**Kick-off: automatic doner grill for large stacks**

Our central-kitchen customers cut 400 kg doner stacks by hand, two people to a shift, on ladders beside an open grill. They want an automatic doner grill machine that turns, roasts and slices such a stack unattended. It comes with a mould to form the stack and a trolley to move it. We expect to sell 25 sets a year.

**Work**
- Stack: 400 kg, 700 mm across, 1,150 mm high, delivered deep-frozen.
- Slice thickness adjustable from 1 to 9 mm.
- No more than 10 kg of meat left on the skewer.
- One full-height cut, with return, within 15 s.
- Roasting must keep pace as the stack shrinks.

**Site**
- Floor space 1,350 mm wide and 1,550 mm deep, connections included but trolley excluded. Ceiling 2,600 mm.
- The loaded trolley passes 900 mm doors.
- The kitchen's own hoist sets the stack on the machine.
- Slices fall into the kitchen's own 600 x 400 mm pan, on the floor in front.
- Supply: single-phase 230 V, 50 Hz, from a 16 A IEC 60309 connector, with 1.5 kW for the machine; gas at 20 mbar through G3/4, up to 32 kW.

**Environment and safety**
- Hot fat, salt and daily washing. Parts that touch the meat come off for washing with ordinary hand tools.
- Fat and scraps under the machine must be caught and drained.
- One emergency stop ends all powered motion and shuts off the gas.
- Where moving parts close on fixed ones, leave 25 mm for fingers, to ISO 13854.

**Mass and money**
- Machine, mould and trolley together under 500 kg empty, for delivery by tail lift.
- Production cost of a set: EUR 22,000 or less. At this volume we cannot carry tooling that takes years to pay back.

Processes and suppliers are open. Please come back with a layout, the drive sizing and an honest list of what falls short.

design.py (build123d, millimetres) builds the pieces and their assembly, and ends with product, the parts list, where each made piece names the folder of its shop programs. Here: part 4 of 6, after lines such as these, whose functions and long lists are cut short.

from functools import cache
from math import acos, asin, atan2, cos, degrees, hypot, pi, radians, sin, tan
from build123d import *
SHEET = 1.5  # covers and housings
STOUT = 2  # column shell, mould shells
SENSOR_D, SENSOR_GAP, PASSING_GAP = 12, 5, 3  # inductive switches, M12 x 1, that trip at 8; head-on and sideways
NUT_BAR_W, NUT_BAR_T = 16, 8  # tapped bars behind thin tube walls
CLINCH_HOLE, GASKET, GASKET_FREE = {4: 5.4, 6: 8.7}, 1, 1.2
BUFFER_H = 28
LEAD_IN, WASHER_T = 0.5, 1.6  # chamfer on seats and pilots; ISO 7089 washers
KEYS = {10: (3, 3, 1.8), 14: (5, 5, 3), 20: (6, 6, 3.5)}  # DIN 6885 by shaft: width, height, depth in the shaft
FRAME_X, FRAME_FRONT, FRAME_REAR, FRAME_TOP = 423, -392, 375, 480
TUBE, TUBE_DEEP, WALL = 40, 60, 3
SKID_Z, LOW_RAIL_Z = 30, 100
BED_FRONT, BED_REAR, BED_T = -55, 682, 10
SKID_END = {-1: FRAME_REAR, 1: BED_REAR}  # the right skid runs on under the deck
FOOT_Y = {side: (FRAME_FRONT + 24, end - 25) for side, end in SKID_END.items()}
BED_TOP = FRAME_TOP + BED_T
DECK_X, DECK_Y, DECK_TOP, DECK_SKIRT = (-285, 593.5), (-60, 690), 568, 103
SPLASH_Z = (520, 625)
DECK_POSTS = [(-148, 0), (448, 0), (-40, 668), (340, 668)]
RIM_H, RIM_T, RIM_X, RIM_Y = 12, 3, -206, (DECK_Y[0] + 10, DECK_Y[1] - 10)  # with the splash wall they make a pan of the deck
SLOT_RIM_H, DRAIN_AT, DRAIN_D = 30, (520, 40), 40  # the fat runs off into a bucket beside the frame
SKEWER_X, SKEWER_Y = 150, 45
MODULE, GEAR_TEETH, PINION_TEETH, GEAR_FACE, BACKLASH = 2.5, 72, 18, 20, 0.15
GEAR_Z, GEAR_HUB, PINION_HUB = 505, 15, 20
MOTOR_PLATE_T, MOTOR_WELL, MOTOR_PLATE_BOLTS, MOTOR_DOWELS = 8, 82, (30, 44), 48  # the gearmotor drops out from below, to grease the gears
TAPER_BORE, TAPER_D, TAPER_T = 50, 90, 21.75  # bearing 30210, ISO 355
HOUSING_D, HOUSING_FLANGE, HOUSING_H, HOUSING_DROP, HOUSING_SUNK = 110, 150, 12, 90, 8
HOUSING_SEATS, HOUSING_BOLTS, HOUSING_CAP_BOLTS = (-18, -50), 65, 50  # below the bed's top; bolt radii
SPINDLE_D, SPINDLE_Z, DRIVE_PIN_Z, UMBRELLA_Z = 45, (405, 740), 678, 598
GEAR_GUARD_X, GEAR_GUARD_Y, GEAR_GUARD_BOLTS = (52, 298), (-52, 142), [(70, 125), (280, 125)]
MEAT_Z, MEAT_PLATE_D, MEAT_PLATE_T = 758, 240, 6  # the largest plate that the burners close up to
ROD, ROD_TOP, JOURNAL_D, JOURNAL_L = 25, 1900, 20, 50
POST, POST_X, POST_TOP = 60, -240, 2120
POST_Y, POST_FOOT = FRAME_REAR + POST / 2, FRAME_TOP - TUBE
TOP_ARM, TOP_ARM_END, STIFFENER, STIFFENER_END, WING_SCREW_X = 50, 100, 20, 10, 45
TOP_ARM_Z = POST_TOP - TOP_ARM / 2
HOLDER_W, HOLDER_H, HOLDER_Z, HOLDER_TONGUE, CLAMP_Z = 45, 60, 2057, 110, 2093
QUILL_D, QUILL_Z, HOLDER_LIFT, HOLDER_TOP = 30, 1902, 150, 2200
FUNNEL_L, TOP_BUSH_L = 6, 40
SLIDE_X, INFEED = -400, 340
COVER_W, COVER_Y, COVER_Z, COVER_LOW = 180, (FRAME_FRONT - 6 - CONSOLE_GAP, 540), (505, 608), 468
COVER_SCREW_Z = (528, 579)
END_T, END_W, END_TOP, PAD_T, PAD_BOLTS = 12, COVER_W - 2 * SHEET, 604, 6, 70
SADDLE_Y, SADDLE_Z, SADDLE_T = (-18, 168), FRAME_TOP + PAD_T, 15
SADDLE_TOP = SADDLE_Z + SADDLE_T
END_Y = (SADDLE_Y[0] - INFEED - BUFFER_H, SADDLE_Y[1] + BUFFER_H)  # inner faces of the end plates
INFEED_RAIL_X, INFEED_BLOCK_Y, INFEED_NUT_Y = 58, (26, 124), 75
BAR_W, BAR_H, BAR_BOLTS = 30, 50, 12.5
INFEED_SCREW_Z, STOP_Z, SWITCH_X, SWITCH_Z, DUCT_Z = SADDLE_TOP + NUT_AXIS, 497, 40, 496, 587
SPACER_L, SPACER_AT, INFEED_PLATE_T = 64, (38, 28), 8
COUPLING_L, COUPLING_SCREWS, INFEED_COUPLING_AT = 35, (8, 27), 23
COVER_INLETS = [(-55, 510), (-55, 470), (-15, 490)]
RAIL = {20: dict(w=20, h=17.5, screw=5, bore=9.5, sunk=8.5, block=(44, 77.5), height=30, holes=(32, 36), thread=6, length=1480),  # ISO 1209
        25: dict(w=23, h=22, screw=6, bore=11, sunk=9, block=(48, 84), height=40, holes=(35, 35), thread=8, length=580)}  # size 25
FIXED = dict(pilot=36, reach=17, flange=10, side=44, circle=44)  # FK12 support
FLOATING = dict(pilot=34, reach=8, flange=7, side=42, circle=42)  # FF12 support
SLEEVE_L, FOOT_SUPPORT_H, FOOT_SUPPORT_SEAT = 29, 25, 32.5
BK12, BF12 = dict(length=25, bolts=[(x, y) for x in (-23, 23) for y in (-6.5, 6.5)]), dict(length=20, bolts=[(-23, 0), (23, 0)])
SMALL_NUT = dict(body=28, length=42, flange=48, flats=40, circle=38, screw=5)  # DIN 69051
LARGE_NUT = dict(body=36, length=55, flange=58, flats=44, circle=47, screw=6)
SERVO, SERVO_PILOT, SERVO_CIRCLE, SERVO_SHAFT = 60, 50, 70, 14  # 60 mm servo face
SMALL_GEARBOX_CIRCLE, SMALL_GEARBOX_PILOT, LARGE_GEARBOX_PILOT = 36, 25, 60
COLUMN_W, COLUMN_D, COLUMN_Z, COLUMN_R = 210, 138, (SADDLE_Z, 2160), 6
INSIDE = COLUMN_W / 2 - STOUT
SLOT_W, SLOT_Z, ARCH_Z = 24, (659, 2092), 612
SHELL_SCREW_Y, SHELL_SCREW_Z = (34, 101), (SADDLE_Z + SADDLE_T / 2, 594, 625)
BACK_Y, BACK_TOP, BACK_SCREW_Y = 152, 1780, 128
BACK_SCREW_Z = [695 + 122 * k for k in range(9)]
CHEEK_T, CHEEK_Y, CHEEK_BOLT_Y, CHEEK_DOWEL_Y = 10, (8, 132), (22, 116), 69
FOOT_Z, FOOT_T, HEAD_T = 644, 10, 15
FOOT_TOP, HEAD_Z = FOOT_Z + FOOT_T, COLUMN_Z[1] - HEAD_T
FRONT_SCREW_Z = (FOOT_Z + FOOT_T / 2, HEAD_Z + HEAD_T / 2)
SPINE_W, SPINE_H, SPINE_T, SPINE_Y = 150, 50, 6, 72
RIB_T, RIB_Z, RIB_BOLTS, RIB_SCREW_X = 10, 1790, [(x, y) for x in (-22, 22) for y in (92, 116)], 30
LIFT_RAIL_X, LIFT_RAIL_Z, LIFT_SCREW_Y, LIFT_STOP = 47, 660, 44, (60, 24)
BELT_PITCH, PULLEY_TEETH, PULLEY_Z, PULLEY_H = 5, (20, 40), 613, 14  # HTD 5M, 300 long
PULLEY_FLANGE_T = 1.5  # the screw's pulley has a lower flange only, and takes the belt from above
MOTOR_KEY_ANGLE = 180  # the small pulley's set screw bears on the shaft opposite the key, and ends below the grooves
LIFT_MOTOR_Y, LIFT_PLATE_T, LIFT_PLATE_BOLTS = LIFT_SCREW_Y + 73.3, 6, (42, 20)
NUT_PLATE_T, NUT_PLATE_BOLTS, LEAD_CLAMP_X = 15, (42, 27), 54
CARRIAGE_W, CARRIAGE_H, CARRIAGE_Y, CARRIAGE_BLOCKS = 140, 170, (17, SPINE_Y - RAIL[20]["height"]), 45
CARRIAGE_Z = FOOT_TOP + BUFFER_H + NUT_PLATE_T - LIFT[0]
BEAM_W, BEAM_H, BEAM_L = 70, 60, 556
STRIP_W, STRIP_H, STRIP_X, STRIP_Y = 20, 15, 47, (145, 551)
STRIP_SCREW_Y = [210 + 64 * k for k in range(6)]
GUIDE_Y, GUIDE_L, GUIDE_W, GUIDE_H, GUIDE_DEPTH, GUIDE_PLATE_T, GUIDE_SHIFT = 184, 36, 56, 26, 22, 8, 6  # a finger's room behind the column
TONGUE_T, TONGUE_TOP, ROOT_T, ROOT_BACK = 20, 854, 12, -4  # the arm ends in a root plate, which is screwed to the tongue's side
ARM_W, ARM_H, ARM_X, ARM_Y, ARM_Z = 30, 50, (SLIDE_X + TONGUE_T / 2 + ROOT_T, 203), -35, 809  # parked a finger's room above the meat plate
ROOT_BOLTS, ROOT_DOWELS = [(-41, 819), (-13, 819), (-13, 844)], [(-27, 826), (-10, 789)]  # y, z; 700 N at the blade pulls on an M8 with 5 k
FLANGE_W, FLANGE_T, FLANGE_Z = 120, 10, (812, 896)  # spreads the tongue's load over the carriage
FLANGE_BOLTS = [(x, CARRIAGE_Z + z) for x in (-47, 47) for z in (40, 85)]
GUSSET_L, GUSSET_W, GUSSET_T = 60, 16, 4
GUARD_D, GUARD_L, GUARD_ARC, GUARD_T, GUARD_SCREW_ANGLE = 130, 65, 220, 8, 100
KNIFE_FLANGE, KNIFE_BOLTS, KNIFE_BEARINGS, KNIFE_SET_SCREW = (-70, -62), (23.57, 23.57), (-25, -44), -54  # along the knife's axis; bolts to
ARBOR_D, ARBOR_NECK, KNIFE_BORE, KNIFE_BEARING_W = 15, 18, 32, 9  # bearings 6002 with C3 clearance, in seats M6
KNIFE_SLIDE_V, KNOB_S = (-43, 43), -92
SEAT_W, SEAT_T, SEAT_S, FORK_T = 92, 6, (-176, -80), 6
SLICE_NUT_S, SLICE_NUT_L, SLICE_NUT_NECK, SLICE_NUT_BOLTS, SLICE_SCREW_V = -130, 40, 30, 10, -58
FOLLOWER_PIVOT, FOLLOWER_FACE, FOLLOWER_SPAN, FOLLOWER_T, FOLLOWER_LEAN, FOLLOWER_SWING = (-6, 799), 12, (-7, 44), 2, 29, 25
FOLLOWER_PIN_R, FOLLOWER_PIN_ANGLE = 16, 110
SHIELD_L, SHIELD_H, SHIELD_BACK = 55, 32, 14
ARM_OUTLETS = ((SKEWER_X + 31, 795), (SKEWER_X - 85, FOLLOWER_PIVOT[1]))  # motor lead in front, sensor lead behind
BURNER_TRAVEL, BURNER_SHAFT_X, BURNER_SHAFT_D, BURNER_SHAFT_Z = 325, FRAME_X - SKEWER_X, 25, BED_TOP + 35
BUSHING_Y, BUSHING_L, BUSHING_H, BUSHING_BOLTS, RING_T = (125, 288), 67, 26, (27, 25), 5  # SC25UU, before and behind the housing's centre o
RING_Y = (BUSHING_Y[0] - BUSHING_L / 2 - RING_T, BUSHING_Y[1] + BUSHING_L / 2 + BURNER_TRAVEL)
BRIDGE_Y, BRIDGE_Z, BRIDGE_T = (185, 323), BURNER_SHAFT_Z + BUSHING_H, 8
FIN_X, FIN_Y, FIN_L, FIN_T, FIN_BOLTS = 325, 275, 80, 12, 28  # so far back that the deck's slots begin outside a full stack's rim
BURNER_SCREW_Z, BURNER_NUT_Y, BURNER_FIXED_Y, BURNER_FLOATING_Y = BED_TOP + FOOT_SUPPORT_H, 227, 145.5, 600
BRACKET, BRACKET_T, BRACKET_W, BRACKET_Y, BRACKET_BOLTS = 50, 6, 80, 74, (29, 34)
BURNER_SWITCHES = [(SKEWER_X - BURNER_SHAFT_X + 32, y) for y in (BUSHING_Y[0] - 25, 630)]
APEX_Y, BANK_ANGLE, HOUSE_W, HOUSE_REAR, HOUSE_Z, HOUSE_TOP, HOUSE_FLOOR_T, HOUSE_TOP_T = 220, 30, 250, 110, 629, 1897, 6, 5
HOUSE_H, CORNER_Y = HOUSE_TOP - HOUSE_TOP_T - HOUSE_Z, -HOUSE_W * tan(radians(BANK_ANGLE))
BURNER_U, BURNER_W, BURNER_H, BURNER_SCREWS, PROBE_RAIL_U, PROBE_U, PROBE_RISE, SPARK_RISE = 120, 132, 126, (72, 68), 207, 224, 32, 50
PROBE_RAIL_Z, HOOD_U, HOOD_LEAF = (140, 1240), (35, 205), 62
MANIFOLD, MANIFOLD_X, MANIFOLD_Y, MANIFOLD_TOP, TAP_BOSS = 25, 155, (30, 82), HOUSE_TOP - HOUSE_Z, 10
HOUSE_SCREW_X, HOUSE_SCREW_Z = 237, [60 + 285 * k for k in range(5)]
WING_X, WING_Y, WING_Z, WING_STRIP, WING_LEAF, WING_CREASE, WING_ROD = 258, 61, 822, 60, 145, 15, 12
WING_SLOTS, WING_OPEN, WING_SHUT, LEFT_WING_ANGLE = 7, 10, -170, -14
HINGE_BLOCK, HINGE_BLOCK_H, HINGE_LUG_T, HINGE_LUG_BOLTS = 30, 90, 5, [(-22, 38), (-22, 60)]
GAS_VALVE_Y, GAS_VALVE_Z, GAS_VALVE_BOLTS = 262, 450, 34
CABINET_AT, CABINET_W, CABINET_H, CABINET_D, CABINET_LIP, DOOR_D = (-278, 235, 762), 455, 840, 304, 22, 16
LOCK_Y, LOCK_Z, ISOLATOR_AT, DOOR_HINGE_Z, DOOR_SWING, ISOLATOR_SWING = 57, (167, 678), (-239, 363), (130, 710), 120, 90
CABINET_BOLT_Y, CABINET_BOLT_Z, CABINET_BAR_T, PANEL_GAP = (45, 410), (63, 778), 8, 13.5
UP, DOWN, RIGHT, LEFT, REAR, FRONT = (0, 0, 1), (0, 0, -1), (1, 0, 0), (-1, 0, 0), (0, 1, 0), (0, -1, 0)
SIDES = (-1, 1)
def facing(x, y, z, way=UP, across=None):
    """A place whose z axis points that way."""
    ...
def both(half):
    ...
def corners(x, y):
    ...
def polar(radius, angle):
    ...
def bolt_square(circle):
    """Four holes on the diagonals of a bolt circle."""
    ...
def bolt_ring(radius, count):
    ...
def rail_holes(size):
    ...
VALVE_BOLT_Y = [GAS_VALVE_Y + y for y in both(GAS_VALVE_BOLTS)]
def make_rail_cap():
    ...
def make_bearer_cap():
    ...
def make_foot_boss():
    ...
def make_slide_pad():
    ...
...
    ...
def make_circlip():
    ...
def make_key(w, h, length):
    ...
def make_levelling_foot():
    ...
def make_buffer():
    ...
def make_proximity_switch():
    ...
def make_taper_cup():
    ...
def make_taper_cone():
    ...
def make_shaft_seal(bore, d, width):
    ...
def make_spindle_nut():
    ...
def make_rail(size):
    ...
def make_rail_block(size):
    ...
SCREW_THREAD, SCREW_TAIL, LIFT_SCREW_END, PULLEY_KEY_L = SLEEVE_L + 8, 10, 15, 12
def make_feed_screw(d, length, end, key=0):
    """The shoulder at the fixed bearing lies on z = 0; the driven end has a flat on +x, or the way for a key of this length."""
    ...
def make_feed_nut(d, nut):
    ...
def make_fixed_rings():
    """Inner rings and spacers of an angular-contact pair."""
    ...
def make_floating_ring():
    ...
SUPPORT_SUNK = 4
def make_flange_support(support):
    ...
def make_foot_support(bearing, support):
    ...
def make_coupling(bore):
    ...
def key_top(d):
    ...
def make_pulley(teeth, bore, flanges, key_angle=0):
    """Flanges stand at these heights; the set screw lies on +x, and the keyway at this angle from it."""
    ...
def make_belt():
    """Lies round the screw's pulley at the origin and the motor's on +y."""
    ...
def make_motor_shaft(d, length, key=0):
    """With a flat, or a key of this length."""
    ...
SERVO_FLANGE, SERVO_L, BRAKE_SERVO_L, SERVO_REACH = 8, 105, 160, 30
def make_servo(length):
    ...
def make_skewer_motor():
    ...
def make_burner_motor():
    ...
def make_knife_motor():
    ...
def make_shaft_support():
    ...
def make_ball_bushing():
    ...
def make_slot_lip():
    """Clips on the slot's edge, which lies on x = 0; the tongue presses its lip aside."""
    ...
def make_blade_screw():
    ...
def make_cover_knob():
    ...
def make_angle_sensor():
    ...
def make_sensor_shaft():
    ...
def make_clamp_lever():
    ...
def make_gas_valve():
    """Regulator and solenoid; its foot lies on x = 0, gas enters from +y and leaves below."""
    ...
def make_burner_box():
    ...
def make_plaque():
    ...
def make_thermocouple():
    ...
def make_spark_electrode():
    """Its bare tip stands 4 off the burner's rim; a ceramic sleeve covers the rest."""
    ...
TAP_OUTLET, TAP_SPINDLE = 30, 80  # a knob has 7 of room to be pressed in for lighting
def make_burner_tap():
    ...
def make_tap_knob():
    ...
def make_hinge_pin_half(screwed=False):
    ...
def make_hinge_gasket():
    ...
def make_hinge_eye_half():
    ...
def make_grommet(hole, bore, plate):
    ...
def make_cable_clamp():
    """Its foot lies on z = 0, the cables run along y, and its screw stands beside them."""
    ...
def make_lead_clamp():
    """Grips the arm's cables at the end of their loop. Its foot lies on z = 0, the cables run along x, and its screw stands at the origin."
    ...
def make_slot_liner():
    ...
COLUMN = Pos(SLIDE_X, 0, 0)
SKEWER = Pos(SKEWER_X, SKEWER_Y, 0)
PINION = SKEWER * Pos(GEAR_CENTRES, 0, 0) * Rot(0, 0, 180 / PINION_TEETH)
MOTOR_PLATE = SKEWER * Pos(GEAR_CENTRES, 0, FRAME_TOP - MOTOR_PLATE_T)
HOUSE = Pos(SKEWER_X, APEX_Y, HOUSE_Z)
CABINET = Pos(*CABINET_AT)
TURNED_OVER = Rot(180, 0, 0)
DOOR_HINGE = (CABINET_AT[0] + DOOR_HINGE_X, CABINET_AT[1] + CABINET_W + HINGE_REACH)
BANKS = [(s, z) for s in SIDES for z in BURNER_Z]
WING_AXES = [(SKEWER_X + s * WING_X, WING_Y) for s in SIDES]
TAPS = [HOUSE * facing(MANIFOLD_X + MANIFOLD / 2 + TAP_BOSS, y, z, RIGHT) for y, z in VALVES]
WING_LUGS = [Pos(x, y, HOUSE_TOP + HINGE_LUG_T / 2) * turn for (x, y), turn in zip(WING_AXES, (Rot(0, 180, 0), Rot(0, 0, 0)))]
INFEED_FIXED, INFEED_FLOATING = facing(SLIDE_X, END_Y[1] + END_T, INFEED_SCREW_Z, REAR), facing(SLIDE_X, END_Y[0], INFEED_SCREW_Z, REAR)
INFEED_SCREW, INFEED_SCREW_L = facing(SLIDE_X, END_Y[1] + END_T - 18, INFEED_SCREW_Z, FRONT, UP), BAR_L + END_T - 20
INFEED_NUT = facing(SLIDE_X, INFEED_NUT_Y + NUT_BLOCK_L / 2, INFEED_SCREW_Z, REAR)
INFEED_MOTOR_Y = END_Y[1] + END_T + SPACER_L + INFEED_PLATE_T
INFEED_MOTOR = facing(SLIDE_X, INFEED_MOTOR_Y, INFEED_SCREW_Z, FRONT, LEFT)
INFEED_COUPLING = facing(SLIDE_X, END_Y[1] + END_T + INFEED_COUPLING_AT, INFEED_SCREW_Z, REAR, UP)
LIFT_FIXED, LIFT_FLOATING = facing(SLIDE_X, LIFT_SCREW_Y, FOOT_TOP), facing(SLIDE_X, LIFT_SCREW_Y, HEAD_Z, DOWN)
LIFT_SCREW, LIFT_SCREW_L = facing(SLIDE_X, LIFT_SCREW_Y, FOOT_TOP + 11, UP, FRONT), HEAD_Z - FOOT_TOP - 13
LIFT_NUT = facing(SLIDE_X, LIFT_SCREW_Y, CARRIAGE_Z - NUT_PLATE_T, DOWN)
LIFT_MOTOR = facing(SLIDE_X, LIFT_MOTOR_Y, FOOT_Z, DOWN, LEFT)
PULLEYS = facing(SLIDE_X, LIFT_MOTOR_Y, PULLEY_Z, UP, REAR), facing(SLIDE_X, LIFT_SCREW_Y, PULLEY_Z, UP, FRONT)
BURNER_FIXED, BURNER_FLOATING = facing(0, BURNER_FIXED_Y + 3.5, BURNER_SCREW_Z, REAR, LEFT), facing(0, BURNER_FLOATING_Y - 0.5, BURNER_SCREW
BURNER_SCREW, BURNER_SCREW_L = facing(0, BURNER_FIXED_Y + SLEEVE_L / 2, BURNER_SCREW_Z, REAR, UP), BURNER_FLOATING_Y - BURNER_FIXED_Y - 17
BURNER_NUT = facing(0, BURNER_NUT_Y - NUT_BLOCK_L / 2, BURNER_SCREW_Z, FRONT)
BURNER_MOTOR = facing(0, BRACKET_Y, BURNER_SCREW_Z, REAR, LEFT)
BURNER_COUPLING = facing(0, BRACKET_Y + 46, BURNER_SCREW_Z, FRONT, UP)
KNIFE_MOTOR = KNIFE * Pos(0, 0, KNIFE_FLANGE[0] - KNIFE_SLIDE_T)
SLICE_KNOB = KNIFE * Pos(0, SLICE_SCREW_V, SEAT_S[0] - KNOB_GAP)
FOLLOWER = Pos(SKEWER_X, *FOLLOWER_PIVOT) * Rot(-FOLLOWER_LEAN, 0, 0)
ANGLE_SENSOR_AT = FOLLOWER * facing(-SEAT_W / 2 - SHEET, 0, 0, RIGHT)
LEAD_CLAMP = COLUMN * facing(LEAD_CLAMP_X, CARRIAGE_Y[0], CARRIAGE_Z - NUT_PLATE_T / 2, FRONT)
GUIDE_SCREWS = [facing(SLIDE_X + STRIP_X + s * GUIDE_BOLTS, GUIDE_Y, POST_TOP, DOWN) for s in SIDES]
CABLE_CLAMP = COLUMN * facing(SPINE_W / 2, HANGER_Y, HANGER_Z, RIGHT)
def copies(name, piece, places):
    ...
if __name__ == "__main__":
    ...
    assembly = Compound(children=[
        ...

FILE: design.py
        *copies("Rail cap", make_rail_cap(), [facing(s * FRAME_X, y, z, way) for s, z, ends in [(s, SKID_Z + TUBE_DEEP / 2, (FRAME_FRONT, SKID_END[s])) for s in SIDES] + [(-1, FRAME_TOP - TUBE_DEEP / 2, (FRAME_FRONT, FRAME_REAR)), (1, FRAME_TOP - TUBE_DEEP / 2, (BED_FRONT, BED_REAR))] for y, way in zip(ends, (FRONT, REAR))]),  # Rail cap
        *copies("Bearer cap", make_bearer_cap(), [facing(SKEWER_X - BURNER_SHAFT_X, BED_REAR, FRAME_TOP - TUBE / 2, REAR)]),  # Bearer cap
        *copies("Foot boss", make_foot_boss(), [Pos(s * FRAME_X, y, SKID_Z) for s in SIDES for y in FOOT_Y[s]]),  # Foot boss
        *copies("Levelling foot", make_levelling_foot(), [Pos(s * FRAME_X, y, 0) for s in SIDES for y in FOOT_Y[s]]),  # Levelling foot
        *copies("Slide pad", make_slide_pad(), [Pos(SLIDE_X, y + s * END_T / 2, FRAME_TOP) for s, y in zip(SIDES, END_Y)]),  # Slide pad
        *copies("Bed plate", make_bed_plate(), [Pos(0, 0, FRAME_TOP)]),  # Bed plate
        *copies("Deck post", make_deck_post(), [Pos(x, y, BED_TOP) for x, y in DECK_POSTS]),  # Deck post
        *copies("Deck", make_deck(), [Pos(0, 0, DECK_TOP)]),  # Deck
        *copies("Deck collar", make_deck_collar(), [SKEWER * Pos(0, 0, DECK_TOP)]),  # Deck collar
        *copies("Deck rim", make_deck_rim(), [facing(RIM_X, y - s * RIM_T / 2, DECK_TOP, RIGHT) for s, y in zip(SIDES, RIM_Y)]),  # Deck rim
        *copies("Deck side rim", make_deck_side_rim(), [facing(RIM_X + RIM_T / 2, RIM_Y[1] - RIM_T, DECK_TOP, FRONT)]),  # Deck side rim
        *copies("Slot rim", make_slot_rim(), [Pos(x, y, DECK_TOP) * Rot(0, 0, a) for x, y in DECK_SLOTS for a in (0, 180)]),  # Slot rim
        *copies("Drain pipe", make_drain_pipe(), [Pos(*DRAIN_AT, DECK_TOP - DECK_SKIRT)]),  # Drain pipe
        *copies("Splash wall", make_splash_wall(), [Pos(DECK_X[1], RIM_Y[0], SPLASH_Z[0])]),  # Splash wall
        *copies("Deck screw seal", make_ring(11, 6.05, GASKET), [Pos(x, y, DECK_TOP) for x, y in DECK_POSTS]),  # Deck screw seal
        *copies("Deck screw", make_button_screw(6, 12), [Pos(x, y, DECK_TOP + GASKET) for x, y in DECK_POSTS]),  # Deck screw
        *copies("Drip tray", make_drip_tray(), [SKEWER * Pos(0, 0, DECK_TOP)]),  # Drip tray
        # post, top arm and holder
        *copies("Post", make_post(), [Pos(POST_X, POST_Y, POST_FOOT)]),  # Post
        *copies("Post cap", make_post_cap(), [Pos(POST_X, POST_Y, POST_TOP), facing(POST_X, POST_Y, POST_FOOT, DOWN)]),  # Post cap
        *copies("Top arm rear", make_top_arm_rear(), [facing(POST_X, SKEWER_Y, TOP_ARM_Z, REAR)]),  # Top arm rear
        *copies("Top arm", make_top_arm(), [facing(POST_X, SKEWER_Y, TOP_ARM_Z, RIGHT)]),  # Top arm
        *copies("Stiffener", make_stiffener(), [facing(POST_X - TOP_ARM / 2, SKEWER_Y - STIFFENER / 2, POST_TOP + STIFFENER / 2, RIGHT)]),  # Stiffener
        *copies("Screw boss", make_screw_boss(), [Pos(WING_SCREW_X, SKEWER_Y, POST_TOP)]),  # Screw boss
        *copies("Wing screw", make_wing_screw(), [Pos(WING_SCREW_X, SKEWER_Y, HOLDER_Z + HOLDER_H)]),  # Wing screw
        *copies("Holder block", make_holder_block(), [SKEWER * Pos(0, 0, HOLDER_Z)]),  # Holder block
        *copies("Clamp lever", make_clamp_lever(), [SKEWER * facing(QUILL_D / 2 - 0.05, 0, CLAMP_Z, RIGHT)]),  # Clamp lever
        *copies("Quill", make_quill(), [SKEWER * Pos(0, 0, QUILL_Z)]),  # Quill
        *copies("Quill stem", make_quill_stem(), [SKEWER * Pos(0, 0, QUILL_Z + QUILL_L)]),  # Quill stem
        *copies("Top bush", make_top_bush(), [SKEWER * Pos(0, 0, QUILL_Z + FUNNEL_L)]),  # Top bush
        *copies("Guide plate", make_guide_plate(), [Pos(SLIDE_X + STRIP_X, GUIDE_Y, POST_TOP)]),  # Guide plate
        *copies("Guide block", make_guide_block(), [Pos(SLIDE_X + STRIP_X, GUIDE_Y, POST_TOP + GUIDE_PLATE_T)]),  # Guide block
        *copies("Guide washer", make_ring(12, 6.4, WASHER_T), GUIDE_SCREWS),  # Guide washer
        *copies("Guide screw", make_cap_screw(6, 25), [place * Pos(0, 0, WASHER_T) for place in GUIDE_SCREWS]),  # Guide screw
        # spindle and skewer
        *copies("Spindle housing", make_spindle_housing(), [SKEWER * Pos(0, 0, BED_TOP)]),  # Spindle housing
        *copies("Housing screw", make_cap_screw(8, 12), [Pos(x, y, BED_TOP + HOUSING_H - HOUSING_SUNK) for x, y in HOUSING_HOLES]),  # Housing screw
        *copies("Spindle bearing cup", make_taper_cup(), [SKEWER * facing(0, 0, z, way) for z, way in zip(BEARING_Z, (UP, DOWN))]),  # Spindle bearing cup
        *copies("Spindle bearing cone", make_taper_cone(), [SKEWER * facing(0, 0, z, way) for z, way in zip(BEARING_Z, (UP, DOWN))]),  # Spindle bearing cone
        *copies("Spindle seal", make_shaft_seal(60, TAPER_D, 8), [SKEWER * Pos(0, 0, BED_TOP + HOUSING_H - 8)]),  # Spindle seal
        *copies("Spindle", make_spindle(), [SKEWER * Pos(0, 0, SPINDLE_Z[0])]),  # Spindle
        *copies("Spindle nut", make_spindle_nut(), [SKEWER * Pos(0, 0, SPINDLE_Z[0] + SPINDLE_NUT - 11)]),  # Spindle nut
        *copies("Spindle cap", make_spindle_cap(), [SKEWER * Pos(0, 0, BED_TOP - HOUSING_DROP - 3)]),  # Spindle cap
        *copies("Spindle cap screw", make_cap_screw(4, 10), [SKEWER * facing(x, y, BED_TOP - HOUSING_DROP - 3, DOWN) for x, y in bolt_ring(HOUSING_CAP_BOLTS, 4)]),  # Spindle cap screw
        *copies("Gear key", make_key(KEY_W, KEY_H, KEY_L), [SKEWER * Pos(SPINDLE_D / 2 - KEY_SUNK, 0, SPINDLE_Z[0] + KEY_AT)]),  # Gear key
        *copies("Gear", make_gear(), [SKEWER * Pos(0, 0, GEAR_Z)]),  # Gear
        *copies("Gear set screw", make_set_screw(8, 10), [SKEWER * facing(SPINDLE_D / 2 - KEY_SUNK + KEY_H + 10, 0, GEAR_Z + GEAR_FACE + GEAR_HUB / 2, RIGHT)]),  # Gear set screw
        *copies("Skewer motor", make_skewer_motor(), [MOTOR_PLATE * Rot(0, 0, 90)]),  # Skewer motor
        *copies("Skewer motor shaft", make_motor_shaft(20, 40, key=30), [PINION * Pos(0, 0, FRAME_TOP - MOTOR_PLATE_T)]),  # Skewer motor shaft
        *copies("Skewer motor plate", make_skewer_motor_plate(), [MOTOR_PLATE]),  # Skewer motor plate
        *copies("Skewer motor screw", make_cap_screw(6, 16), [MOTOR_PLATE * Pos(x, y, MOTOR_PLATE_T) for x, y in bolt_square(SERVO_CIRCLE)]),  # Skewer motor screw
        *copies("Motor dowel", make_dowel(5, 16), [MOTOR_PLATE * Pos(x, y) for x, y in MOTOR_DOWEL_HOLES]),  # Motor dowel
        *copies("Motor plate screw", make_cap_screw(8, 16), [MOTOR_PLATE * facing(x, y, 0, DOWN) for x, y in MOTOR_PLATE_HOLES]),  # Motor plate screw
        *copies("Pinion", make_pinion(), [PINION * Pos(0, 0, GEAR_Z)]),  # Pinion
        *copies("Pinion set screw", make_set_screw(5, 5), [PINION * facing(17.5, 0, GEAR_Z - PINION_HUB / 2, RIGHT)]),  # Pinion set screw
        *copies("Gear guard", make_gear_guard(), [Pos(0, 0, BED_TOP + SPACER_L + SHEET)]),  # Gear guard
        *copies("Gear guard screw", make_cap_screw(6, 80), [Pos(x, y, BED_TOP + SPACER_L + SHEET) for x, y in GEAR_GUARD_BOLTS]),  # Gear guard screw
        *copies("Umbrella", make_umbrella(), [SKEWER * Pos(0, 0, UMBRELLA_Z)]),  # Umbrella
        *copies("Umbrella set screw", make_set_screw(6, 10), [SKEWER * facing(SPINDLE_D / 2 + 10, 0, UMBRELLA_Z + UMBRELLA_SCREW_Z, RIGHT)]),  # Umbrella set screw
        *copies("Drive pin", make_dowel(12, 65), [SKEWER * facing(-32.5, 0, DRIVE_PIN_Z, RIGHT)]),  # Drive pin
        *copies("Skewer socket", make_skewer_socket(), [SKEWER * Pos(0, 0, SOCKET_Z)]),  # Skewer socket
        *copies("Meat plate", make_meat_plate(), [SKEWER * Pos(0, 0, MEAT_Z - MEAT_PLATE_T)]),  # Meat plate
        *copies("Skewer rod", make_skewer_rod(), [SKEWER * Pos(0, 0, MEAT_Z - MEAT_PLATE_T)]),  # Skewer rod
        *copies("Skewer tip", make_skewer_tip(), [SKEWER * Pos(0, 0, ROD_TOP)]),  # Skewer tip
        # infeed
        *copies("Front end plate", make_front_end_plate(), [Pos(SLIDE_X, END_Y[0] - END_T, SADDLE_Z)]),  # Front end plate
        *copies("Rear end plate", make_rear_end_plate(), [facing(SLIDE_X, END_Y[1] + END_T, SADDLE_Z, UP, LEFT)]),  # Rear end plate
        *copies("Pad screw", make_cap_screw(6, 16), [facing(SLIDE_X + x, y + s * END_T / 2, FRAME_TOP, DOWN) for s, y in zip(SIDES, END_Y) for x in both(PAD_BOLTS)]),  # Pad screw
        *copies("Rail bar", make_rail_bar(), [facing(SLIDE_X + s * INFEED_RAIL_X, END_Y[0], BAR_Z, REAR) for s in SIDES]),  # Rail bar
        *copies("Rail bar screw", make_countersunk_screw(8, 30), [facing(SLIDE_X + x, y + s * END_T, z, (0, s, 0)) * Pos(0, 0, -0.04) for s, y in zip(SIDES, END_Y) for x, z in BAR_HOLES]),  # Rail bar screw
        *copies("Infeed rail", make_rail(25), [facing(SLIDE_X + s * INFEED_RAIL_X, END_Y[0] + BAR_RAIL, BAR_Z - BAR_H / 2, REAR) for s in SIDES]),  # Infeed rail
        *copies("Infeed rail screw", make_cap_screw(6, 25), [facing(SLIDE_X + s * INFEED_RAIL_X, END_Y[0] + BAR_RAIL + y, BAR_Z - BAR_H / 2 - RAIL[25]["h"] + RAIL[25]["sunk"], DOWN) for s in SIDES for y in rail_holes(25)[1:-1]]),  # Infeed rail screw
        *copies("Infeed block", make_rail_block(25), [facing(SLIDE_X + x, y, BAR_Z - BAR_H / 2, REAR) for x, y in INFEED_BLOCKS]),  # Infeed block
        *copies("Saddle", make_saddle(), [COLUMN * Pos(0, 0, SADDLE_Z)]),  # Saddle
        *copies("Saddle dowel", make_dowel(6, 20), [COLUMN * Pos(x, y, SADDLE_TOP - 12) for x, y in CHEEK_DOWELS]),  # Saddle dowel
        *copies("Saddle screw", make_cap_screw(6, 16), [COLUMN * facing(x, y, SADDLE_Z + SADDLE_SUNK, DOWN) for x, y in INFEED_BLOCK_HOLES]),  # Saddle screw
        *copies("Nut block", make_nut_block(), [Pos(SLIDE_X, INFEED_NUT_Y, SADDLE_TOP), Pos(0, BURNER_NUT_Y, BRIDGE_Z) * TURNED_OVER]),  # Nut block
        *copies("Infeed nut block screw", make_cap_screw(6, 20), [COLUMN * facing(x, y, SADDLE_Z + SADDLE_SUNK, DOWN) for x, y in SADDLE_NUT_HOLES]),  # Infeed nut block screw
        *copies("Infeed screw", make_feed_screw(16, INFEED_SCREW_L, 20), [INFEED_SCREW]),  # Infeed screw
        *copies("Infeed nut", make_feed_nut(16, SMALL_NUT), [INFEED_NUT]),  # Infeed nut
        *copies("Feed nut screw", make_cap_screw(5, 20), [nut * Pos(x, y, 10) for nut in (INFEED_NUT, BURNER_NUT) for x, y in bolt_square(SMALL_NUT["circle"])]),  # Feed nut screw
        *copies("Fixed support", make_flange_support(FIXED), [INFEED_FIXED, LIFT_FIXED]),  # Fixed support
        *copies("Fixed support rings", make_fixed_rings(), [INFEED_FIXED, LIFT_FIXED]),  # Fixed support rings
        *copies("Fixed support screw", make_cap_screw(4, 16), [place * Pos(x, y, FIXED["flange"] - SUPPORT_SUNK) for place in (INFEED_FIXED, LIFT_FIXED) for x, y in bolt_square(FIXED["circle"])]),  # Fixed support screw
        *copies("Floating support", make_flange_support(FLOATING), [INFEED_FLOATING, LIFT_FLOATING]),  # Floating support
        *copies("Floating support ring", make_floating_ring(), [INFEED_FLOATING, LIFT_FLOATING]),  # Floating support ring
        *copies("Floating support screw", make_cap_screw(4, 10), [place * Pos(x, y, FLOATING["flange"] - SUPPORT_SUNK) for place in (INFEED_FLOATING, LIFT_FLOATING) for x, y in bolt_square(FLOATING["circle"])]),  # Floating support screw
        *copies("Screw lock nut", make_nut(12, 18, 6), [screw * Pos(0, 0, -SLEEVE_L - 6) for screw in (INFEED_SCREW, LIFT_SCREW, BURNER_SCREW)]),  # Screw lock nut
        *copies("Infeed coupling", make_coupling(SERVO_SHAFT), [INFEED_COUPLING]),  # Infeed coupling
        *copies("Coupling set screw", make_set_screw(5, 8), [place * facing(d / 2 + 7.5, 0, z, RIGHT) for place, bores in ((INFEED_COUPLING, (10, SERVO_SHAFT)), (BURNER_COUPLING, (10, 10))) for d, z in zip(bores, COUPLING_SCREWS)]),  # Coupling set screw
        *copies("Spacer", make_spacer(), [facing(SLIDE_X + x, END_Y[1] + END_T, INFEED_SCREW_Z + z, REAR) for x, z in corners(*SPACER_AT)] + [Pos(x, y, BED_TOP) for x, y in GEAR_GUARD_BOLTS]),  # Spacer
        *copies("Coupling guard", make_coupling_guard(), [facing(SLIDE_X, END_Y[1] + END_T, INFEED_SCREW_Z, REAR, UP)]),  # Coupling guard
        *copies("Cable tube", make_cable_tube(), [facing(SLIDE_X, END_Y[1], DUCT_Z, FRONT)]),  # Cable tube
        *copies("Infeed motor plate", make_infeed_motor_plate(), [facing(SLIDE_X, INFEED_MOTOR_Y, INFEED_SCREW_Z, FRONT)]),  # Infeed motor plate
        *copies("Spacer screw", make_cap_screw(6, 80), [facing(SLIDE_X + x, INFEED_MOTOR_Y, INFEED_SCREW_Z + z, REAR) for x, z in corners(*SPACER_AT)]),  # Spacer screw
        *copies("Infeed motor", make_servo(SERVO_L), [INFEED_MOTOR]),  # Infeed motor
        *copies("Infeed motor shaft", make_motor_shaft(SERVO_SHAFT, SERVO_REACH), [INFEED_MOTOR * Rot(0, 0, -90)]),  # Infeed motor shaft
        *copies("Servo screw", make_cap_screw(5, 16), [motor * facing(x, y, -SERVO_FLANGE, DOWN) for motor in (INFEED_MOTOR, LIFT_MOTOR) for x, y in bolt_square(SERVO_CIRCLE)]),  # Servo screw
        *copies("Buffer", make_buffer(), [facing(SLIDE_X, y, STOP_Z, way) for y, way in zip(END_Y, (REAR, FRONT))] + [COLUMN * facing(-LIFT_STOP[0], LIFT_STOP[1], z, way) for z, way in ((FOOT_TOP, UP), (HEAD_Z, DOWN))]),  # Buffer
        *copies("Limit switch", make_proximity_switch(), [facing(SLIDE_X + SWITCH_X, SADDLE_Y[1] + SENSOR_GAP, SWITCH_Z, FRONT), COLUMN * Pos(*LIFT_STOP, FOOT_TOP + BUFFER_H - SENSOR_GAP), COLUMN * facing(*TOP_SWITCH, HEAD_Z - BUFFER_H + SENSOR_GAP, DOWN)] + [Pos(x, y, BURNER_SHAFT_Z - 25.5 - PASSING_GAP) for x, y in BURNER_SWITCHES] + [facing(SLIDE_X + SWITCH_X, SADDLE_Y[0] - INFEED - SENSOR_GAP, SWITCH_Z, REAR)]),  # Limit switch
        *copies("Switch nut", make_nut(12, 18, 6), [facing(SLIDE_X + SWITCH_X, END_Y[1], SWITCH_Z, FRONT), COLUMN * Pos(*LIFT_STOP, FOOT_TOP), COLUMN * facing(*TOP_SWITCH, HEAD_Z, DOWN)] + [facing(x, y, FRAME_TOP, DOWN, REAR) for x, y in BURNER_SWITCHES] + [facing(SLIDE_X + SWITCH_X, END_Y[0], SWITCH_Z, REAR)]),  # Switch nut
        *copies("Slide cover", make_slide_cover(), [COLUMN * Pos(0, 0, COVER_Z[1])]),  # Slide cover
        *copies("Slide cover screw", make_button_screw(5, 10), [facing(SLIDE_X + i * COVER_W / 2, y + s * END_T / 2, z, (i, 0, 0)) for i in SIDES for s, y in zip(SIDES, END_Y) for z in COVER_SCREW_Z]),  # Slide cover screw
        *copies("Grommet", make_grommet(20, 14, SHEET), [COLUMN * Pos(x, y, COVER_Z[1]) for x, y in COVER_INLETS]),  # Grommet
        # column and lift
        *copies("Column cheek", make_column_cheek(), [COLUMN * Pos(s * (INSIDE - CHEEK_T / 2), 0, SADDLE_TOP) for s in SIDES]),  # Column cheek
        *copies("Cheek screw", make_button_screw(6, 25), [COLUMN * facing(x, y, SADDLE_Z, DOWN) for x, y in CHEEK_HOLES]),  # Cheek screw
        *copies("Column foot", make_column_foot(), [COLUMN * Pos(0, 0, FOOT_Z)]),  # Column foot
        *copies("Spine", make_spine(), [COLUMN * Pos(0, SPINE_Y, FOOT_TOP)]),  # Spine
        *copies("Spine rib", make_spine_rib(), [COLUMN * Pos(0, 0, z) for z in RIB_LEVELS]),  # Spine rib
        *copies("Column head", make_column_head(), [COLUMN * Pos(0, 0, HEAD_Z)]),  # Column head
        *copies("Foot grommet", make_grommet(12.5, 8, FOOT_T), [COLUMN * Pos(*LOWER_LEAD, FOOT_TOP)]),  # Foot grommet
        *copies("Head grommet", make_grommet(12.5, 8, HEAD_T + WALL), [COLUMN * facing(*UPPER_LEAD, HEAD_Z, DOWN)]),  # Head grommet
        *copies("Cable clamp", make_cable_clamp(), [CABLE_CLAMP]),  # Cable clamp
        *copies("Cable clamp screw", make_cap_screw(5, 10), [CABLE_CLAMP * Pos(-14, 0, 4)]),  # Cable clamp screw
        *copies("Column earth screw", make_cap_screw(6, 8), [COLUMN * Pos(*COLUMN_EARTH, FOOT_TOP)]),  # Column earth screw
        *copies("Head screw", make_countersunk_screw(8, 25), [COLUMN * Pos(x, y, COLUMN_Z[1] - 0.04) for x, y in RIB_BOLTS]),  # Head screw
        *copies("Top beam", make_top_beam(), [COLUMN * facing(BEAM_X, WALL, COLUMN_Z[1] + BEAM_H / 2, REAR)]),  # Top beam
        *copies("Beam cap", make_beam_cap(), [COLUMN * facing(BEAM_X, y, COLUMN_Z[1] + BEAM_H / 2, REAR) for y in (0, BEAM_L - WALL)]),  # Beam cap
        *copies("Strip nut bar", make_strip_nut_bar(), [COLUMN * facing(STRIP_X, STRIP_BAR_Y[0], COLUMN_Z[1] + WALL + NUT_BAR_T / 2, REAR)]),  # Strip nut bar
        *copies("Guide strip", make_guide_strip(), [COLUMN * facing(STRIP_X, STRIP_Y[0], COLUMN_Z[1] - STRIP_H / 2, REAR)]),  # Guide strip
        *copies("Guide strip screw", make_cap_screw(6, 30), [COLUMN * facing(STRIP_X, y, COLUMN_Z[1] - STRIP_H, DOWN) for y in STRIP_SCREW_Y]),  # Guide strip screw
        *copies("Lift rail", make_rail(20), [COLUMN * facing(s * LIFT_RAIL_X, SPINE_Y, LIFT_RAIL_Z, UP, LEFT) for s in SIDES]),  # Lift rail
        *copies("Lift rail screw", make_cap_screw(5, 16), [COLUMN * facing(x, SPINE_Y - RAIL[20]["h"] + RAIL[20]["sunk"], z, FRONT) for x, z in LIFT_RAIL_HOLES]),  # Lift rail screw
        *copies("Lift block", make_rail_block(20), [COLUMN * facing(x, SPINE_Y, CARRIAGE_Z + z, UP, LEFT) for x, z in LIFT_BLOCKS]),  # Lift block
        *copies("Lift carriage", make_lift_carriage(), [COLUMN * Pos(0, 0, CARRIAGE_Z)]),  # Lift carriage
        *copies("Carriage screw", make_cap_screw(5, 20), [COLUMN * facing(x, CARRIAGE_Y[0] + CARRIAGE_SUNK, CARRIAGE_Z + z, FRONT) for x, z in LIFT_BLOCK_HOLES]),  # Carriage screw
        *copies("Lift nut plate", make_lift_nut_plate(), [COLUMN * Pos(0, 0, CARRIAGE_Z - NUT_PLATE_T)]),  # Lift nut plate
        *copies("Nut plate screw", make_cap_screw(6, 20), [COLUMN * facing(s * NUT_PLATE_BOLTS[0], NUT_PLATE_BOLTS[1], CARRIAGE_Z - NUT_PLATE_T + 7, DOWN) for s in SIDES]),  # Nut plate screw
        *copies("Lift screw", make_feed_screw(20, LIFT_SCREW_L, LIFT_SCREW_END, PULLEY_KEY_L), [LIFT_SCREW]),  # Lift screw
        *copies("Lift nut", make_feed_nut(20, LARGE_NUT), [LIFT_NUT]),  # Lift nut
        *copies("Lift nut screw", make_button_screw(6, 20), [LIFT_NUT * Pos(x, y, 10) for x, y in bolt_square(LARGE_NUT["circle"])]),  # Lift nut screw

        *copies("Lift motor plate", make_lift_motor_plate(), [Pos(SLIDE_X, LIFT_MOTOR_Y, FOOT_Z - LIFT_PLATE_T)]),  # Lift motor plate
        *copies("Lift plate washer", make_ring(12, 6.4, WASHER_T), [COLUMN * Pos(x, y, FOOT_TOP) for x, y in LIFT_PLATE_HOLES]),  # Lift plate washer
        *copies("Lift plate screw", make_cap_screw(6, 20), [COLUMN * Pos(x, y, FOOT_TOP + WASHER_T) for x, y in LIFT_PLATE_HOLES]),  # Lift plate screw
        *copies("Lift motor", make_servo(BRAKE_SERVO_L), [LIFT_MOTOR]),  # Lift motor
        *copies("Lift motor shaft", make_motor_shaft(SERVO_SHAFT, SERVO_REACH, key=16), [LIFT_MOTOR * Rot(0, 0, 90 - MOTOR_KEY_ANGLE)]),  # Lift motor shaft
        *copies("Motor pulley", make_pulley(PULLEY_TEETH[0], SERVO_SHAFT, (0, PULLEY_H - PULLEY_FLANGE_T), MOTOR_KEY_ANGLE), [PULLEYS[0]]),  # Motor pulley
        *copies("Screw pulley", make_pulley(PULLEY_TEETH[1], 10, (0,)), [PULLEYS[1]]),  # Screw pulley
        *copies("Pulley key", make_key(*KEYS[10][:2], PULLEY_KEY_L), [LIFT_SCREW * Pos(10 / 2 - KEYS[10][2], 0, -SCREW_THREAD - LIFT_SCREW_END / 2)]),  # Pulley key
        *copies("Pulley set screw", make_set_screw(5, 5), [place * facing(tip + 5, 0, PULLEY_H / 2, RIGHT) for place, tip in zip(PULLEYS, (SERVO_SHAFT / 2, key_top(10)))]),  # Pulley set screw
        *copies("Belt", make_belt(), [Pos(SLIDE_X, LIFT_SCREW_Y, PULLEY_Z + PULLEY_H / 2)]),  # Belt
        *copies("Column shell", make_column_shell(), [COLUMN * Pos(0, 0, COLUMN_Z[0])]),  # Column shell
        *copies("Shell screw", make_button_screw(5, 12), [COLUMN * facing(s * COLUMN_W / 2, y, z, (s, 0, 0)) for s in SIDES for y in SHELL_SCREW_Y for z in SHELL_SCREW_Z[1:]] + [COLUMN * facing(0, 0, z, FRONT) for z in FRONT_SCREW_Z] + [COLUMN * facing(COLUMN_W / 2, y, HEAD_Z + HEAD_T / 2, RIGHT) for y in SHELL_SCREW_Y]),  # Shell screw
        *copies("Shell foot screw", make_button_screw(5, 12), [COLUMN * facing(s * COLUMN_W / 2, y, SHELL_SCREW_Z[0], (s, 0, 0)) for s in SIDES for y in SHELL_SCREW_Y]),  # Shell foot screw
        *copies("Slot lip", make_slot_lip(), [COLUMN * Pos(s * SLOT_W / 2, STOUT / 2, sum(SLOT_Z) / 2) * Rot(0, 0, 90 - 90 * s) for s in SIDES]),  # Slot lip
        *copies("Column back", make_column_back(), [COLUMN * facing(0, BACK_Y, ARCH_Z, FRONT)]),  # Column back
        *copies("Column back screw", make_sheet_screw(), [COLUMN * facing(s * COLUMN_W / 2, BACK_SCREW_Y, z, (s, 0, 0)) for s in SIDES for z in BACK_SCREW_Z]),  # Column back screw
        *copies("Column upper back", make_column_upper_back(), [COLUMN * facing(0, COLUMN_D, BACK_TOP, FRONT)]),  # Column upper back
        *copies("Upper back screw", make_button_screw(5, 10), [COLUMN * facing(s * RIB_SCREW_X, COLUMN_D, z + RIB_T / 2, REAR) for s in SIDES for z in RIB_LEVELS]),  # Upper back screw
        # arm and knife
        *copies("Tongue", make_tongue(), [COLUMN * Pos(0, 0, ARM_FOOT)]),  # Tongue
        *copies("Tongue flange", make_tongue_flange(), [COLUMN * Pos(0, CARRIAGE_Y[0] - FLANGE_T, FLANGE_Z[0])]),  # Tongue flange
        *copies("Tongue screw", make_countersunk_screw(8, 30), [COLUMN * facing(x, CARRIAGE_Y[0] - FLANGE_T + 0.04, z, FRONT) for x, z in FLANGE_BOLTS]),  # Tongue screw
        *copies("Lead clamp", make_lead_clamp(), [LEAD_CLAMP]),  # Lead clamp
        *copies("Lead clamp screw", make_cap_screw(4, 10), [LEAD_CLAMP * Pos(0, 0, 3)]),  # Lead clamp screw
        *copies("Arm root", make_arm_root(), [COLUMN * Pos(TONGUE_T / 2, 0, ARM_FOOT)]),  # Arm root
        *copies("Arm dowel", make_dowel(5, 16), [COLUMN * facing(TONGUE_T / 2 + 8, y, z, LEFT) for y, z in ROOT_DOWELS]),  # Arm dowel
        *copies("Arm screw", make_cap_screw(8, 30), [COLUMN * facing(-TONGUE_T / 2, y, z, LEFT) for y, z in ROOT_BOLTS]),  # Arm screw
        *copies("Knife arm", make_knife_arm(), [facing(ARM_X[0], ARM_Y, ARM_Z, RIGHT)]),  # Knife arm
        *copies("Arm cap", make_arm_cap(), [facing(ARM_X[1], ARM_Y, ARM_Z, RIGHT)]),  # Arm cap
        *copies("Arm gusset", make_arm_gusset(), [Pos(ARM_X[0], ARM_BACK, ARM_Z + z) for z in both(ARM_H / 2 - 2 - GUSSET_T / 2)]),  # Arm gusset
        *copies("Arm grommet", make_grommet(12.5, 9, 2), [facing(x, ARM_Y + s * ARM_W / 2, z, (0, s, 0)) for s, (x, z) in zip(SIDES, ARM_OUTLETS)]),  # Arm grommet
        *copies("Head fork", make_head_fork(), [Pos(SKEWER_X + s * (SEAT_W - FORK_T) / 2, ARM_Y, ARM_Z) for s in SIDES]),  # Head fork
        *copies("Head seat", make_head_seat(), [KNIFE * Pos(0, SEAT_V[0], 0)]),  # Head seat
        *copies("Slot liner", make_slot_liner(), [KNIFE * Pos(SEAT_DUCT[0], SEAT_V[0], SEAT_DUCT[1])]),  # Slot liner
        *copies("Seat lug", make_seat_lug(), [KNIFE * Pos(0, SLICE_SCREW_V, SEAT_S[0])]),  # Seat lug
        *copies("Slice screw", make_slice_screw(), [SLICE_KNOB]),  # Slice screw
        *copies("Slice O-ring", make_o_ring(8, KNOB_CORD), [SLICE_KNOB * Pos(0, 0, KNOB_GAP / 2)]),  # Slice O-ring
        *copies("Slice screw clip", make_e_clip(), [SLICE_KNOB * Pos(0, 0, LUG_T + KNOB_GAP) * Rot(0, 0, 90)]),  # Slice screw clip
        *copies("Slice nut", make_slice_nut(), [KNIFE * facing(0, SEAT_V[1], SLICE_NUT_S, REAR)]),  # Slice nut
        *copies("Slice nut screw", make_cap_screw(4, 30), [KNIFE * facing(s * SLICE_NUT_BOLTS, SEAT_V[1] - SLICE_NUT_H, SLICE_NUT_S, FRONT) for s in SIDES]),  # Slice nut screw
        *copies("Knife slide", make_knife_slide(), [KNIFE]),  # Knife slide
        *copies("Knife housing", make_knife_housing(), [KNIFE]),  # Knife housing
        *copies("Knife bearing outer", make_ring(KNIFE_BORE, 20.5, KNIFE_BEARING_W), [KNIFE * Pos(0, 0, s) for s in KNIFE_BEARINGS]),  # Knife bearing outer
        *copies("Knife bearing inner", make_ring(20.4, ARBOR_D, KNIFE_BEARING_W), [KNIFE * Pos(0, 0, s) for s in KNIFE_BEARINGS]),  # Knife bearing inner
        *copies("Knife seal", make_shaft_seal(ARBOR_NECK, KNIFE_BORE, 6), [KNIFE * Pos(0, 0, KNIFE_SHOULDERS[0] + 1)]),  # Knife seal
        *copies("Arbor", make_arbor(), [KNIFE]),  # Arbor
        *copies("Arbor circlip", make_circlip(), [KNIFE * Pos(0, 0, CLIP_S - 1.05)]),  # Arbor circlip
        *copies("Arbor set screw", make_set_screw(4, 4), [KNIFE * facing(0, -7.5, KNIFE_SET_SCREW, FRONT)]),  # Arbor set screw
        *copies("Knife motor", make_knife_motor(), [KNIFE_MOTOR]),  # Knife motor
        *copies("Knife motor shaft", make_motor_shaft(8, 25), [KNIFE_MOTOR * Rot(0, 0, -90)]),  # Knife motor shaft
        *copies("Knife motor screw", make_cap_screw(4, 30), [KNIFE * Pos(x, y, KNIFE_FLANGE[1] + GUARD_T) for x, y in corners(*KNIFE_BOLTS)]),  # Knife motor screw
        *copies("Blade", make_blade(), [KNIFE]),  # Blade
        *copies("Blade screw", make_blade_screw(), [KNIFE]),  # Blade screw
        *copies("Blade guard", make_blade_guard(), [KNIFE * Pos(0, 0, -GUARD_L) * Rot(0, 0, 90 - GUARD_ARC / 2)]),  # Blade guard
        *copies("Guard back", make_guard_back(), [KNIFE * Pos(0, 0, KNIFE_FLANGE[1])]),  # Guard back
        *copies("Guard screw", make_button_screw(4, 8), [KNIFE * Rot(0, 0, 90 + a) * facing(GUARD_D / 2, 0, GUARD_SCREW_S, RIGHT) for a in GUARD_SCREWS]),  # Guard screw
        *copies("Motor cover", make_motor_cover(), [KNIFE * facing(0, KNIFE_SLIDE_V[1] + SHEET, 0, REAR, LEFT)]),  # Motor cover
        *copies("Cover knob", make_cover_knob(), [KNIFE * facing(0, KNIFE_SLIDE_V[1] + SHEET, KNOB_S, REAR)]),  # Cover knob
        *copies("Follower", make_follower(), [FOLLOWER]),  # Follower
        *copies("Follower stop", make_dowel(4, 10), [FOLLOWER * facing(-SEAT_W / 2, *polar(FOLLOWER_PIN_R, FOLLOWER_PIN_ANGLE), RIGHT)]),  # Follower stop
        *copies("Sensor shield", make_sensor_shield(), [facing(SKEWER_X - SEAT_W / 2, FOLLOWER_PIVOT[0] + SHIELD_BACK, FOLLOWER_PIVOT[1], FRONT)]),  # Sensor shield
        *copies("Angle sensor", make_angle_sensor(), [ANGLE_SENSOR_AT]),  # Angle sensor
        *copies("Angle sensor shaft", make_sensor_shaft(), [ANGLE_SENSOR_AT]),  # Angle sensor shaft
        *copies("Follower screw", make_follower_screw(), [FOLLOWER * facing(SEAT_W / 2, 0, 0, LEFT)]),  # Follower screw
        # burner slide
        *copies("Shaft support", make_shaft_support(), [Pos(x, y, BED_TOP) for x, y in SHAFT_SUPPORTS]),  # Shaft support
        *copies("Shaft support screw", make_cap_screw(6, 20), [Pos(x, y, BED_TOP + 12) for x, y in SHAFT_SUPPORT_HOLES]),  # Shaft support screw
        *copies("Shaft set screw", make_set_screw(6, 12), [Pos(x, y, BURNER_SHAFT_Z + BURNER_SHAFT_D / 2 + 12) for x, y in SHAFT_SUPPORTS]),  # Shaft set screw
        *copies("Burner shaft", make_burner_shaft(), [facing(SKEWER_X + s * BURNER_SHAFT_X, SHAFT_Y[0], BURNER_SHAFT_Z, REAR) for s in SIDES]),  # Burner shaft
        *copies("Stop ring", make_ring(38, BURNER_SHAFT_D - 0.6, RING_T), [facing(SKEWER_X + s * BURNER_SHAFT_X, y, BURNER_SHAFT_Z, REAR) for s in SIDES for y in RING_Y]),  # Stop ring
        *copies("Ball bushing", make_ball_bushing(), [Pos(SKEWER_X + x, y, BURNER_SHAFT_Z) for x, y in BUSHINGS]),  # Ball bushing
        *copies("Burner bridge", make_burner_bridge(), [Pos(SKEWER_X, 0, BRIDGE_Z)]),  # Burner bridge
        *copies("Bushing screw", make_button_screw(8, 20), [Pos(SKEWER_X + x, y, BRIDGE_Z + BRIDGE_T) for x, y in BUSHING_HOLES]),  # Bushing screw
        *copies("Burner nut block screw", make_button_screw(6, 20), [Pos(SKEWER_X + x, y, BRIDGE_Z + BRIDGE_T) for x, y in BRIDGE_NUT_HOLES]),  # Burner nut block screw
        *copies("Burner fin", make_burner_fin(), [Pos(SKEWER_X + s * FIN_X, FIN_Y, BRIDGE_Z + BRIDGE_T) for s in SIDES]),  # Burner fin
        *copies("Burner screw", make_feed_screw(20, BURNER_SCREW_L, 20), [BURNER_SCREW]),  # Burner screw
        *copies("Burner nut", make_feed_nut(20, SMALL_NUT), [BURNER_NUT]),  # Burner nut
        *copies("Burner fixed support", make_foot_support(FIXED, BK12), [BURNER_FIXED]),  # Burner fixed support
        *copies("Burner fixed rings", make_fixed_rings(), [BURNER_FIXED]),  # Burner fixed rings
        *copies("Burner floating support", make_foot_support(FLOATING, BF12), [BURNER_FLOATING]),  # Burner floating support
        *copies("Burner floating ring", make_floating_ring(), [BURNER_FLOATING]),  # Burner floating ring
        *copies("Burner support screw", make_cap_screw(6, 40), [Pos(x, y, BED_TOP + FOOT_SUPPORT_SEAT) for x, y in SCREW_SUPPORT_HOLES]),  # Burner support screw
        *copies("Burner coupling", make_coupling(10), [BURNER_COUPLING]),  # Burner coupling
        *copies("Burner motor bracket", make_burner_motor_bracket(), [facing(0, BRACKET_Y, BED_TOP, RIGHT)]),  # Burner motor bracket
        *copies("Burner coupling guard", make_burner_coupling_guard(), [Pos(0, 0, BED_TOP + BRACKET_T)]),  # Burner coupling guard
        *copies("Bracket nut", make_clinch_nut(), [Pos(x, y, BED_TOP + BRACKET_T + SHEET) for x, y in BRACKET_HOLES]),  # Bracket nut
        *copies("Bracket screw", make_cap_screw(6, 25), [facing(x, y, FRAME_TOP, DOWN) for x, y in BRACKET_HOLES]),  # Bracket screw
        *copies("Burner motor", make_burner_motor(), [BURNER_MOTOR]),  # Burner motor
        *copies("Burner motor shaft", make_motor_shaft(10, 26), [BURNER_MOTOR * Rot(0, 0, 90)]),  # Burner motor shaft
        *copies("Burner motor screw", make_cap_screw(4, 12), [BURNER_MOTOR * Pos(x, y, BRACKET_T) for x, y in bolt_square(SMALL_GEARBOX_CIRCLE)]),  # Burner motor screw
        # burner housing and gas
        *copies("Burner floor", make_burner_floor(), [HOUSE]),  # Burner floor
        *copies("Fin screw", make_cap_screw(8, 20), [HOUSE * Pos(x, y) for x, y in FIN_HOLES]),  # Fin screw
        *copies("Left burner shell", make_left_burner_shell(), [HOUSE]),  # Left burner shell
        *copies("Right burner shell", make_right_burner_shell(), [HOUSE]),  # Right burner shell
        *copies("Burner top", make_burner_top(), [HOUSE * Pos(0, 0, HOUSE_H)]),  # Burner top
        *copies("Hood", make_hood(), [HOUSE * bank(s, sum(HOOD_U) / 2, HOUSE_H + HOUSE_TOP_T) for s in SIDES]),  # Hood
        *copies("Probe rail", make_probe_rail(), [HOUSE * Pos(bank(s, PROBE_RAIL_U, PROBE_RAIL_Z[0], 6).position) for s in SIDES]),  # Probe rail
        *copies("Burner box", make_burner_box(), [HOUSE * bank(s, BURNER_U, z) for s, z in BANKS]),  # Burner box
        *copies("Burner plaque", make_plaque(), [HOUSE * bank(s, BURNER_U, z) for s, z in BANKS]),  # Burner plaque
        *copies("Burner box screw", make_sheet_screw(), [HOUSE * bank(s, BURNER_U, z, SHEET) * Pos(i * BURNER_SCREWS[0], i * BURNER_SCREWS[1]) for s, z in BANKS for i in SIDES]),  # Burner box screw
        *copies("Probe nut", make_clinch_nut(), [HOUSE * bank(s, PROBE_U, z + rise, -SHEET) * TURNED_OVER for s, z in BANKS for rise in (PROBE_RISE, SPARK_RISE)]),  # Probe nut
        *copies("Thermocouple", make_thermocouple(), [HOUSE * bank(s, PROBE_U, z + PROBE_RISE) * Rot(0, 0, 90 - 90 * s) for s, z in BANKS]),  # Thermocouple
        *copies("Spark electrode", make_spark_electrode(), [HOUSE * bank(s, PROBE_U, z + SPARK_RISE) * Rot(0, 0, 90 - 90 * s) for s, z in BANKS]),  # Spark electrode
        *copies("Gas header", make_gas_header(), [HOUSE * facing(MANIFOLD_X, HEADER_Y, MANIFOLD / 2, REAR)]),  # Gas header
        *copies("Manifold", make_manifold(), [HOUSE * Pos(MANIFOLD_X, y, MANIFOLD) for y in MANIFOLD_Y]),  # Manifold
        *copies("Manifold cap", make_manifold_cap(), [HOUSE * Pos(MANIFOLD_X, y, MANIFOLD_TOP) for y in MANIFOLD_Y] + [HOUSE * facing(MANIFOLD_X, HEADER_Y, MANIFOLD / 2, FRONT)]),  # Manifold cap
        *copies("Gas nipple", make_gas_nipple(), [HOUSE * facing(MANIFOLD_X, HOUSE_REAR, MANIFOLD / 2, REAR)]),  # Gas nipple
        *copies("Tap boss", make_tap_boss(), [tap * Pos(0, 0, -TAP_BOSS) for tap in TAPS]),  # Tap boss
        *copies("Burner tap", make_burner_tap(), TAPS),  # Burner tap
        *copies("Tap knob", make_tap_knob(), [tap * Pos(0, 0, TAP_SPINDLE) for tap in TAPS]),  # Tap knob
        *copies("Burner back", make_burner_back(), [HOUSE * facing(0, HOUSE_REAR + SHEET, 0, FRONT)]),  # Burner back
        *copies("Burner back screw", make_sheet_screw(), [HOUSE * facing(s * HOUSE_SCREW_X, HOUSE_REAR + SHEET, z, REAR) for s in SIDES for z in HOUSE_SCREW_Z]),  # Burner back screw
        *copies("Hinge block", make_hinge_block(), [Pos(x, y, HOUSE_Z) for x, y in WING_AXES]),  # Hinge block
        *copies("Wing bush", make_ring(16.04, WING_ROD + 0.1, 15), [Pos(x, y, WING_ROD_Z) for x, y in WING_AXES]),  # Wing bush
        *copies("Hinge lug", make_hinge_lug(), WING_LUGS),  # Hinge lug
        *copies("Hinge lug screw", make_button_screw(5, 10), [HOUSE * Pos(x, y, HOUSE_TOP + HINGE_LUG_T - HOUSE_Z) for x, y in HINGE_LUG_HOLES]),  # Hinge lug screw
        *copies("Left wing stop", make_left_wing_stop(), [Pos(*WING_AXES[0], WING_STOP_Z) * Rot(0, 0, LEFT_WING_ANGLE + WING_OPEN)]),  # Left wing stop
        *copies("Wing stop", make_wing_stop(), [Pos(*WING_AXES[1], WING_STOP_Z) * Rot(0, 0, -WING_OPEN)]),  # Wing stop
        *copies("Wing rod", make_wing_rod(), [Pos(x, y, WING_ROD_Z) for x, y in WING_AXES]),  # Wing rod
        *copies("Wing", make_wing(), [Pos(x, y, WING_Z + WING_H / 2) * turn for (x, y), turn in zip(WING_AXES, (Rot(0, 0, LEFT_WING_ANGLE) * TURNED_OVER, Rot(0, 0, 0)))]),  # Wing
        *copies("Friction washer", make_ring(16, 6.2, HOUSE_TOP - WING_TOP), [Pos(x, y, WING_TOP) for x, y in WING_AXES]),  # Friction washer
        *copies("Wing spring washer", make_ring(12, 6.4, 0.5), [Pos(x, y, HOUSE_TOP + HINGE_LUG_T) for x, y in WING_AXES]),  # Wing spring washer
        *copies("Wing pivot screw", make_button_screw(6, 20), [Pos(x, y, HOUSE_TOP + HINGE_LUG_T + 0.5) for x, y in WING_AXES]),  # Wing pivot screw
        *copies("Gas valve", make_gas_valve(), [Pos(-FRAME_X - TUBE / 2, GAS_VALVE_Y, GAS_VALVE_Z)]),  # Gas valve
        *copies("Gas valve screw", make_cap_screw(6, 16), [facing(-FRAME_X - TUBE / 2 - 4, y, GAS_VALVE_Z, LEFT) for y in VALVE_BOLT_Y]),  # Gas valve screw
        # cabinet
        *copies("Cabinet bar", make_cabinet_bar(), [CABINET * facing(CABINET_BAR_T / 2, 20, z, REAR) for z in CABINET_BOLT_Z]),  # Cabinet bar
        *copies("Cabinet stud", make_set_screw(8, 20), [CABINET * facing(CABINET_BAR_T - 20, y, z, LEFT) for y, z in CABINET_BOLTS]),  # Cabinet stud
        *copies("Cabinet body", make_cabinet_body(), [CABINET]),  # Cabinet body
        *copies("Cabinet floor", make_cabinet_floor(), [CABINET]),  # Cabinet floor
        *copies("Cabinet roof", make_cabinet_roof(), [CABINET * Pos(0, 0, CABINET_H - SHEET)]),  # Cabinet roof
        *copies("Cabinet sill", make_cabinet_sill(), [CABINET * Pos(-CABINET_D, 0, z) for z in (SHEET, CABINET_H - CABINET_LIP)]),  # Cabinet sill
        *copies("Door hinge pin", make_hinge_pin_half(screwed=True), [Pos(*DOOR_HINGE, CABINET_AT[2] + z) for z in DOOR_HINGE_Z]),  # Door hinge pin
        *copies("Door hinge eye", make_hinge_eye_half(), [Pos(*DOOR_HINGE, CABINET_AT[2] + z) for z in DOOR_HINGE_Z]),  # Door hinge eye
        *copies("Hinge gasket", make_hinge_gasket(), [Pos(*DOOR_HINGE, CABINET_AT[2] + z) for z in DOOR_HINGE_Z]),  # Hinge gasket
        *copies("Door hinge nut", make_clinch_nut(), [CABINET * facing(x, CABINET_W - SHEET, z, FRONT) for x, z in HINGE_HOLES]),  # Door hinge nut
